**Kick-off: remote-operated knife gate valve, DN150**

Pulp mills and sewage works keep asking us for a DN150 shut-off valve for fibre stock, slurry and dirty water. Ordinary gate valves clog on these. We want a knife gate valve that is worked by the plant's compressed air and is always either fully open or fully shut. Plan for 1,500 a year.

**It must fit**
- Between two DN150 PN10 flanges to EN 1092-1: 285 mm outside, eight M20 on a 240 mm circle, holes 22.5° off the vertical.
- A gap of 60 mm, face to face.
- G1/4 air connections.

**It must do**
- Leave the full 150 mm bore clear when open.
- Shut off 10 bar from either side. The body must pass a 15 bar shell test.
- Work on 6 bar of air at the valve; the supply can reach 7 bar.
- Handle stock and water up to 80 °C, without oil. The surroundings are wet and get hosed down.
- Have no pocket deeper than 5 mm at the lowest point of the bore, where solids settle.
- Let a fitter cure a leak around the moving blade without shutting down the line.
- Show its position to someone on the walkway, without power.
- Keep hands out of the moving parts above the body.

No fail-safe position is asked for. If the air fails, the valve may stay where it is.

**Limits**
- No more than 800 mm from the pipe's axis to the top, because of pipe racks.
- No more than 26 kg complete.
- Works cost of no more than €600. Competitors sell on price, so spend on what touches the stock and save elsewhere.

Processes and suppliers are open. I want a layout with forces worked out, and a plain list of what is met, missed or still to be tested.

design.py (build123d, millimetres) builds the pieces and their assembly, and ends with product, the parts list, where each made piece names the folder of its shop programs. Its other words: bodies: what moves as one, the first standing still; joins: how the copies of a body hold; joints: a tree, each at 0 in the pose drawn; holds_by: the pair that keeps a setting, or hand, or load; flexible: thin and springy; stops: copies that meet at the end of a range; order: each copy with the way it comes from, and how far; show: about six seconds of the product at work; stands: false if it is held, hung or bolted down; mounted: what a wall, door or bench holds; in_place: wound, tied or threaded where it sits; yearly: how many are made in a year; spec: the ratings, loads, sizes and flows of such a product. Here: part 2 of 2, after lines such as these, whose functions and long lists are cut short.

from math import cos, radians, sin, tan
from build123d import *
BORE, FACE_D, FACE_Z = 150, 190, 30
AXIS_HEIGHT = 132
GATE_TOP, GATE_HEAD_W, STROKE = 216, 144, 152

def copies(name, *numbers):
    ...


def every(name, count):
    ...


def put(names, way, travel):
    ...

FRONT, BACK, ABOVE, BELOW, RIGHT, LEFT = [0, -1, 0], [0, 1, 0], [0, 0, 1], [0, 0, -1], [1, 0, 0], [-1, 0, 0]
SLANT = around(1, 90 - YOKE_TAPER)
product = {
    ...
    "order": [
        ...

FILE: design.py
        put(["Guide liner-2"] + every("Dowel", 2), FRONT, 30),
        put(copies("Liner screw", 5, 6, 7, 8), FRONT, 20),
        *[put([f"@scraper {n}"], FRONT, 30) for n in (3, 4)],
        {"group": "blade", "steps": [{"put": ["Seat-1"]}, put(["Gate-1"], ABOVE, 240)]},
        put(["@blade"], FRONT, 40),

        {"group": "front half", "steps": [{"put": ["Body half-1"]}, put(["Guide liner-1"], BACK, 30), put(every("Liner screw", 4), BACK, 20),
                                          *[put([f"@scraper {n}"], BACK, 30) for n in (1, 2)]]},
        put(["@front half"], FRONT, 40),
        put(every("Chest bolt", 2) + every("Rim bolt", 5), FRONT, 60),
        put(every("Body washer", 7), BACK, 30),
        put(every("Body nut", 7), BACK, 30),
        put(copies("Packing nipple", 1, 2), FRONT, 20),
        put(copies("Packing nipple", 3, 4), BACK, 20),
        {"put": every("Packing", 2), "in_place": "poured"},  # pumped in through the nipples
        {"group": "rod", "steps": [{"put": ["Piston rod-1"]}, put(["Stub seal-1"], ABOVE, 45)]},  # the ring is greased and slid on over a sleeve that covers the thread
        {"group": "piston", "steps": [
            {"put": ["Piston-1"]},
            put(["Buffer-1"], BELOW, 10),
            put(["Buffer-2"], ABOVE, 10),
            put(["Piston seal-1"], BELOW, 20),
            {"put": ["Wear band-1"], "in_place": "opened"},
            put(["@rod"], BELOW, 50),
            put(["Piston washer-1"], ABOVE, 35),
            put(["Piston nut-1"], ABOVE, 35)]},
        {"group": "bush", "steps": [{"put": ["Guide bush-1"]}, put(["Rod seal-1"], ABOVE, 20)]},
        {"group": "top", "steps": [{"put": ["Top cap-1"]}, put(["Tube seal-2"], BELOW, 30)]},
        {"group": "cylinder", "steps": [
            {"put": ["Lower cap-1"]},
            put(["@bush"], ABOVE, 65),
            put(["Wiper-1"], BELOW, 30),
            put(["Tube seal-1"], ABOVE, 20),
            put(["@piston"], ABOVE, 270),
            put(["Tube-1"], ABOVE, 60),
            put(["@top"], ABOVE, 35),
            put(every("Tie rod", 4), ABOVE, 270),
            *[put(copies(name, *numbers), way, 22) for name in ("Tie washer", "Spring washer", "Dome nut") for numbers, way in (((1, 2, 3, 4), BELOW), ((5, 6, 7, 8), ABOVE))],
            put(["Lock nut-1"], BELOW, 35),
            put(["Clevis-1"], BELOW, 25)]},
        put(["@cylinder"], ABOVE, 40),
        put(["Clevis pin-1"], FRONT, 55),
        put(["Pin washer-1"], BACK, 25),
        put(["Pin nut-1"], BACK, 25),
        put(["Rear plate-1"], BACK, 40),  # both plates are tightened with the cylinder lifted against their bolts, so that shutting finds no play
        *[put(copies(name, 5, 6, 7, 8), BACK, 30) for name in ("Yoke washer", "Yoke bolt")],
        put(["Yoke plate-1"], FRONT, 40),  # the rod is set and its nut locked before this plate goes on
        *[put(every(name, 4), FRONT, 30) for name in ("Yoke washer", "Yoke bolt")],
        put(["Position pin-1"], FRONT, 40),
        put(["Guard-1"], RIGHT, 50),
        put(["Guard-2"], LEFT, 50),
        *[put(copies(name, *numbers), [s * SLANT[0], 0, SLANT[1]], 15) for name in ("Guard washer", "Guard screw") for numbers, s in (((1, 2, 3, 4), 1), ((5, 6, 7, 8), -1))],
    ],
    "show": [{"move": {"lift": STROKE}, "seconds": 2.5}, {"move": {"lift": STROKE}, "seconds": 1}, {"move": {"lift": 0}, "seconds": 2.5}],
    "spec": {
        "size": [None, None, 840],
        "grams": 23600,
        "mates": [["Body half-1", "PCD 240"], ["Body half-2", "PCD 240"], ["Body half-1", "M20"], ["Lower cap-1", "G1/4"], ["Top cap-1", "G1/4"]],
        "work": [{"drive": "lift", "by": "fluid", "out": "lift", "travel": STROKE, "newtons": 6500, "rated": 7960}],  # shutting against 10 bar, on 6 bar of air; 5 bar gives 6640
        "loads": [{"in": "Body half-1", "bar": 10}, {"in": "Tube-1", "bar": 7}, {"joint": "lift", "newtons": 9300}],
        "flows": [{"of": "water", "bar": 10, "in": [0, 2 - FACE_Z, AXIS_HEIGHT], "out": [0, FACE_Z - 2, AXIS_HEIGHT],
                   "open": {"lift": STROKE}, "shut": {"lift": 0}, "bore": BORE}],
    },
    "stands": False,
    "mounted": ["Body half-1", "Body half-2"],
}
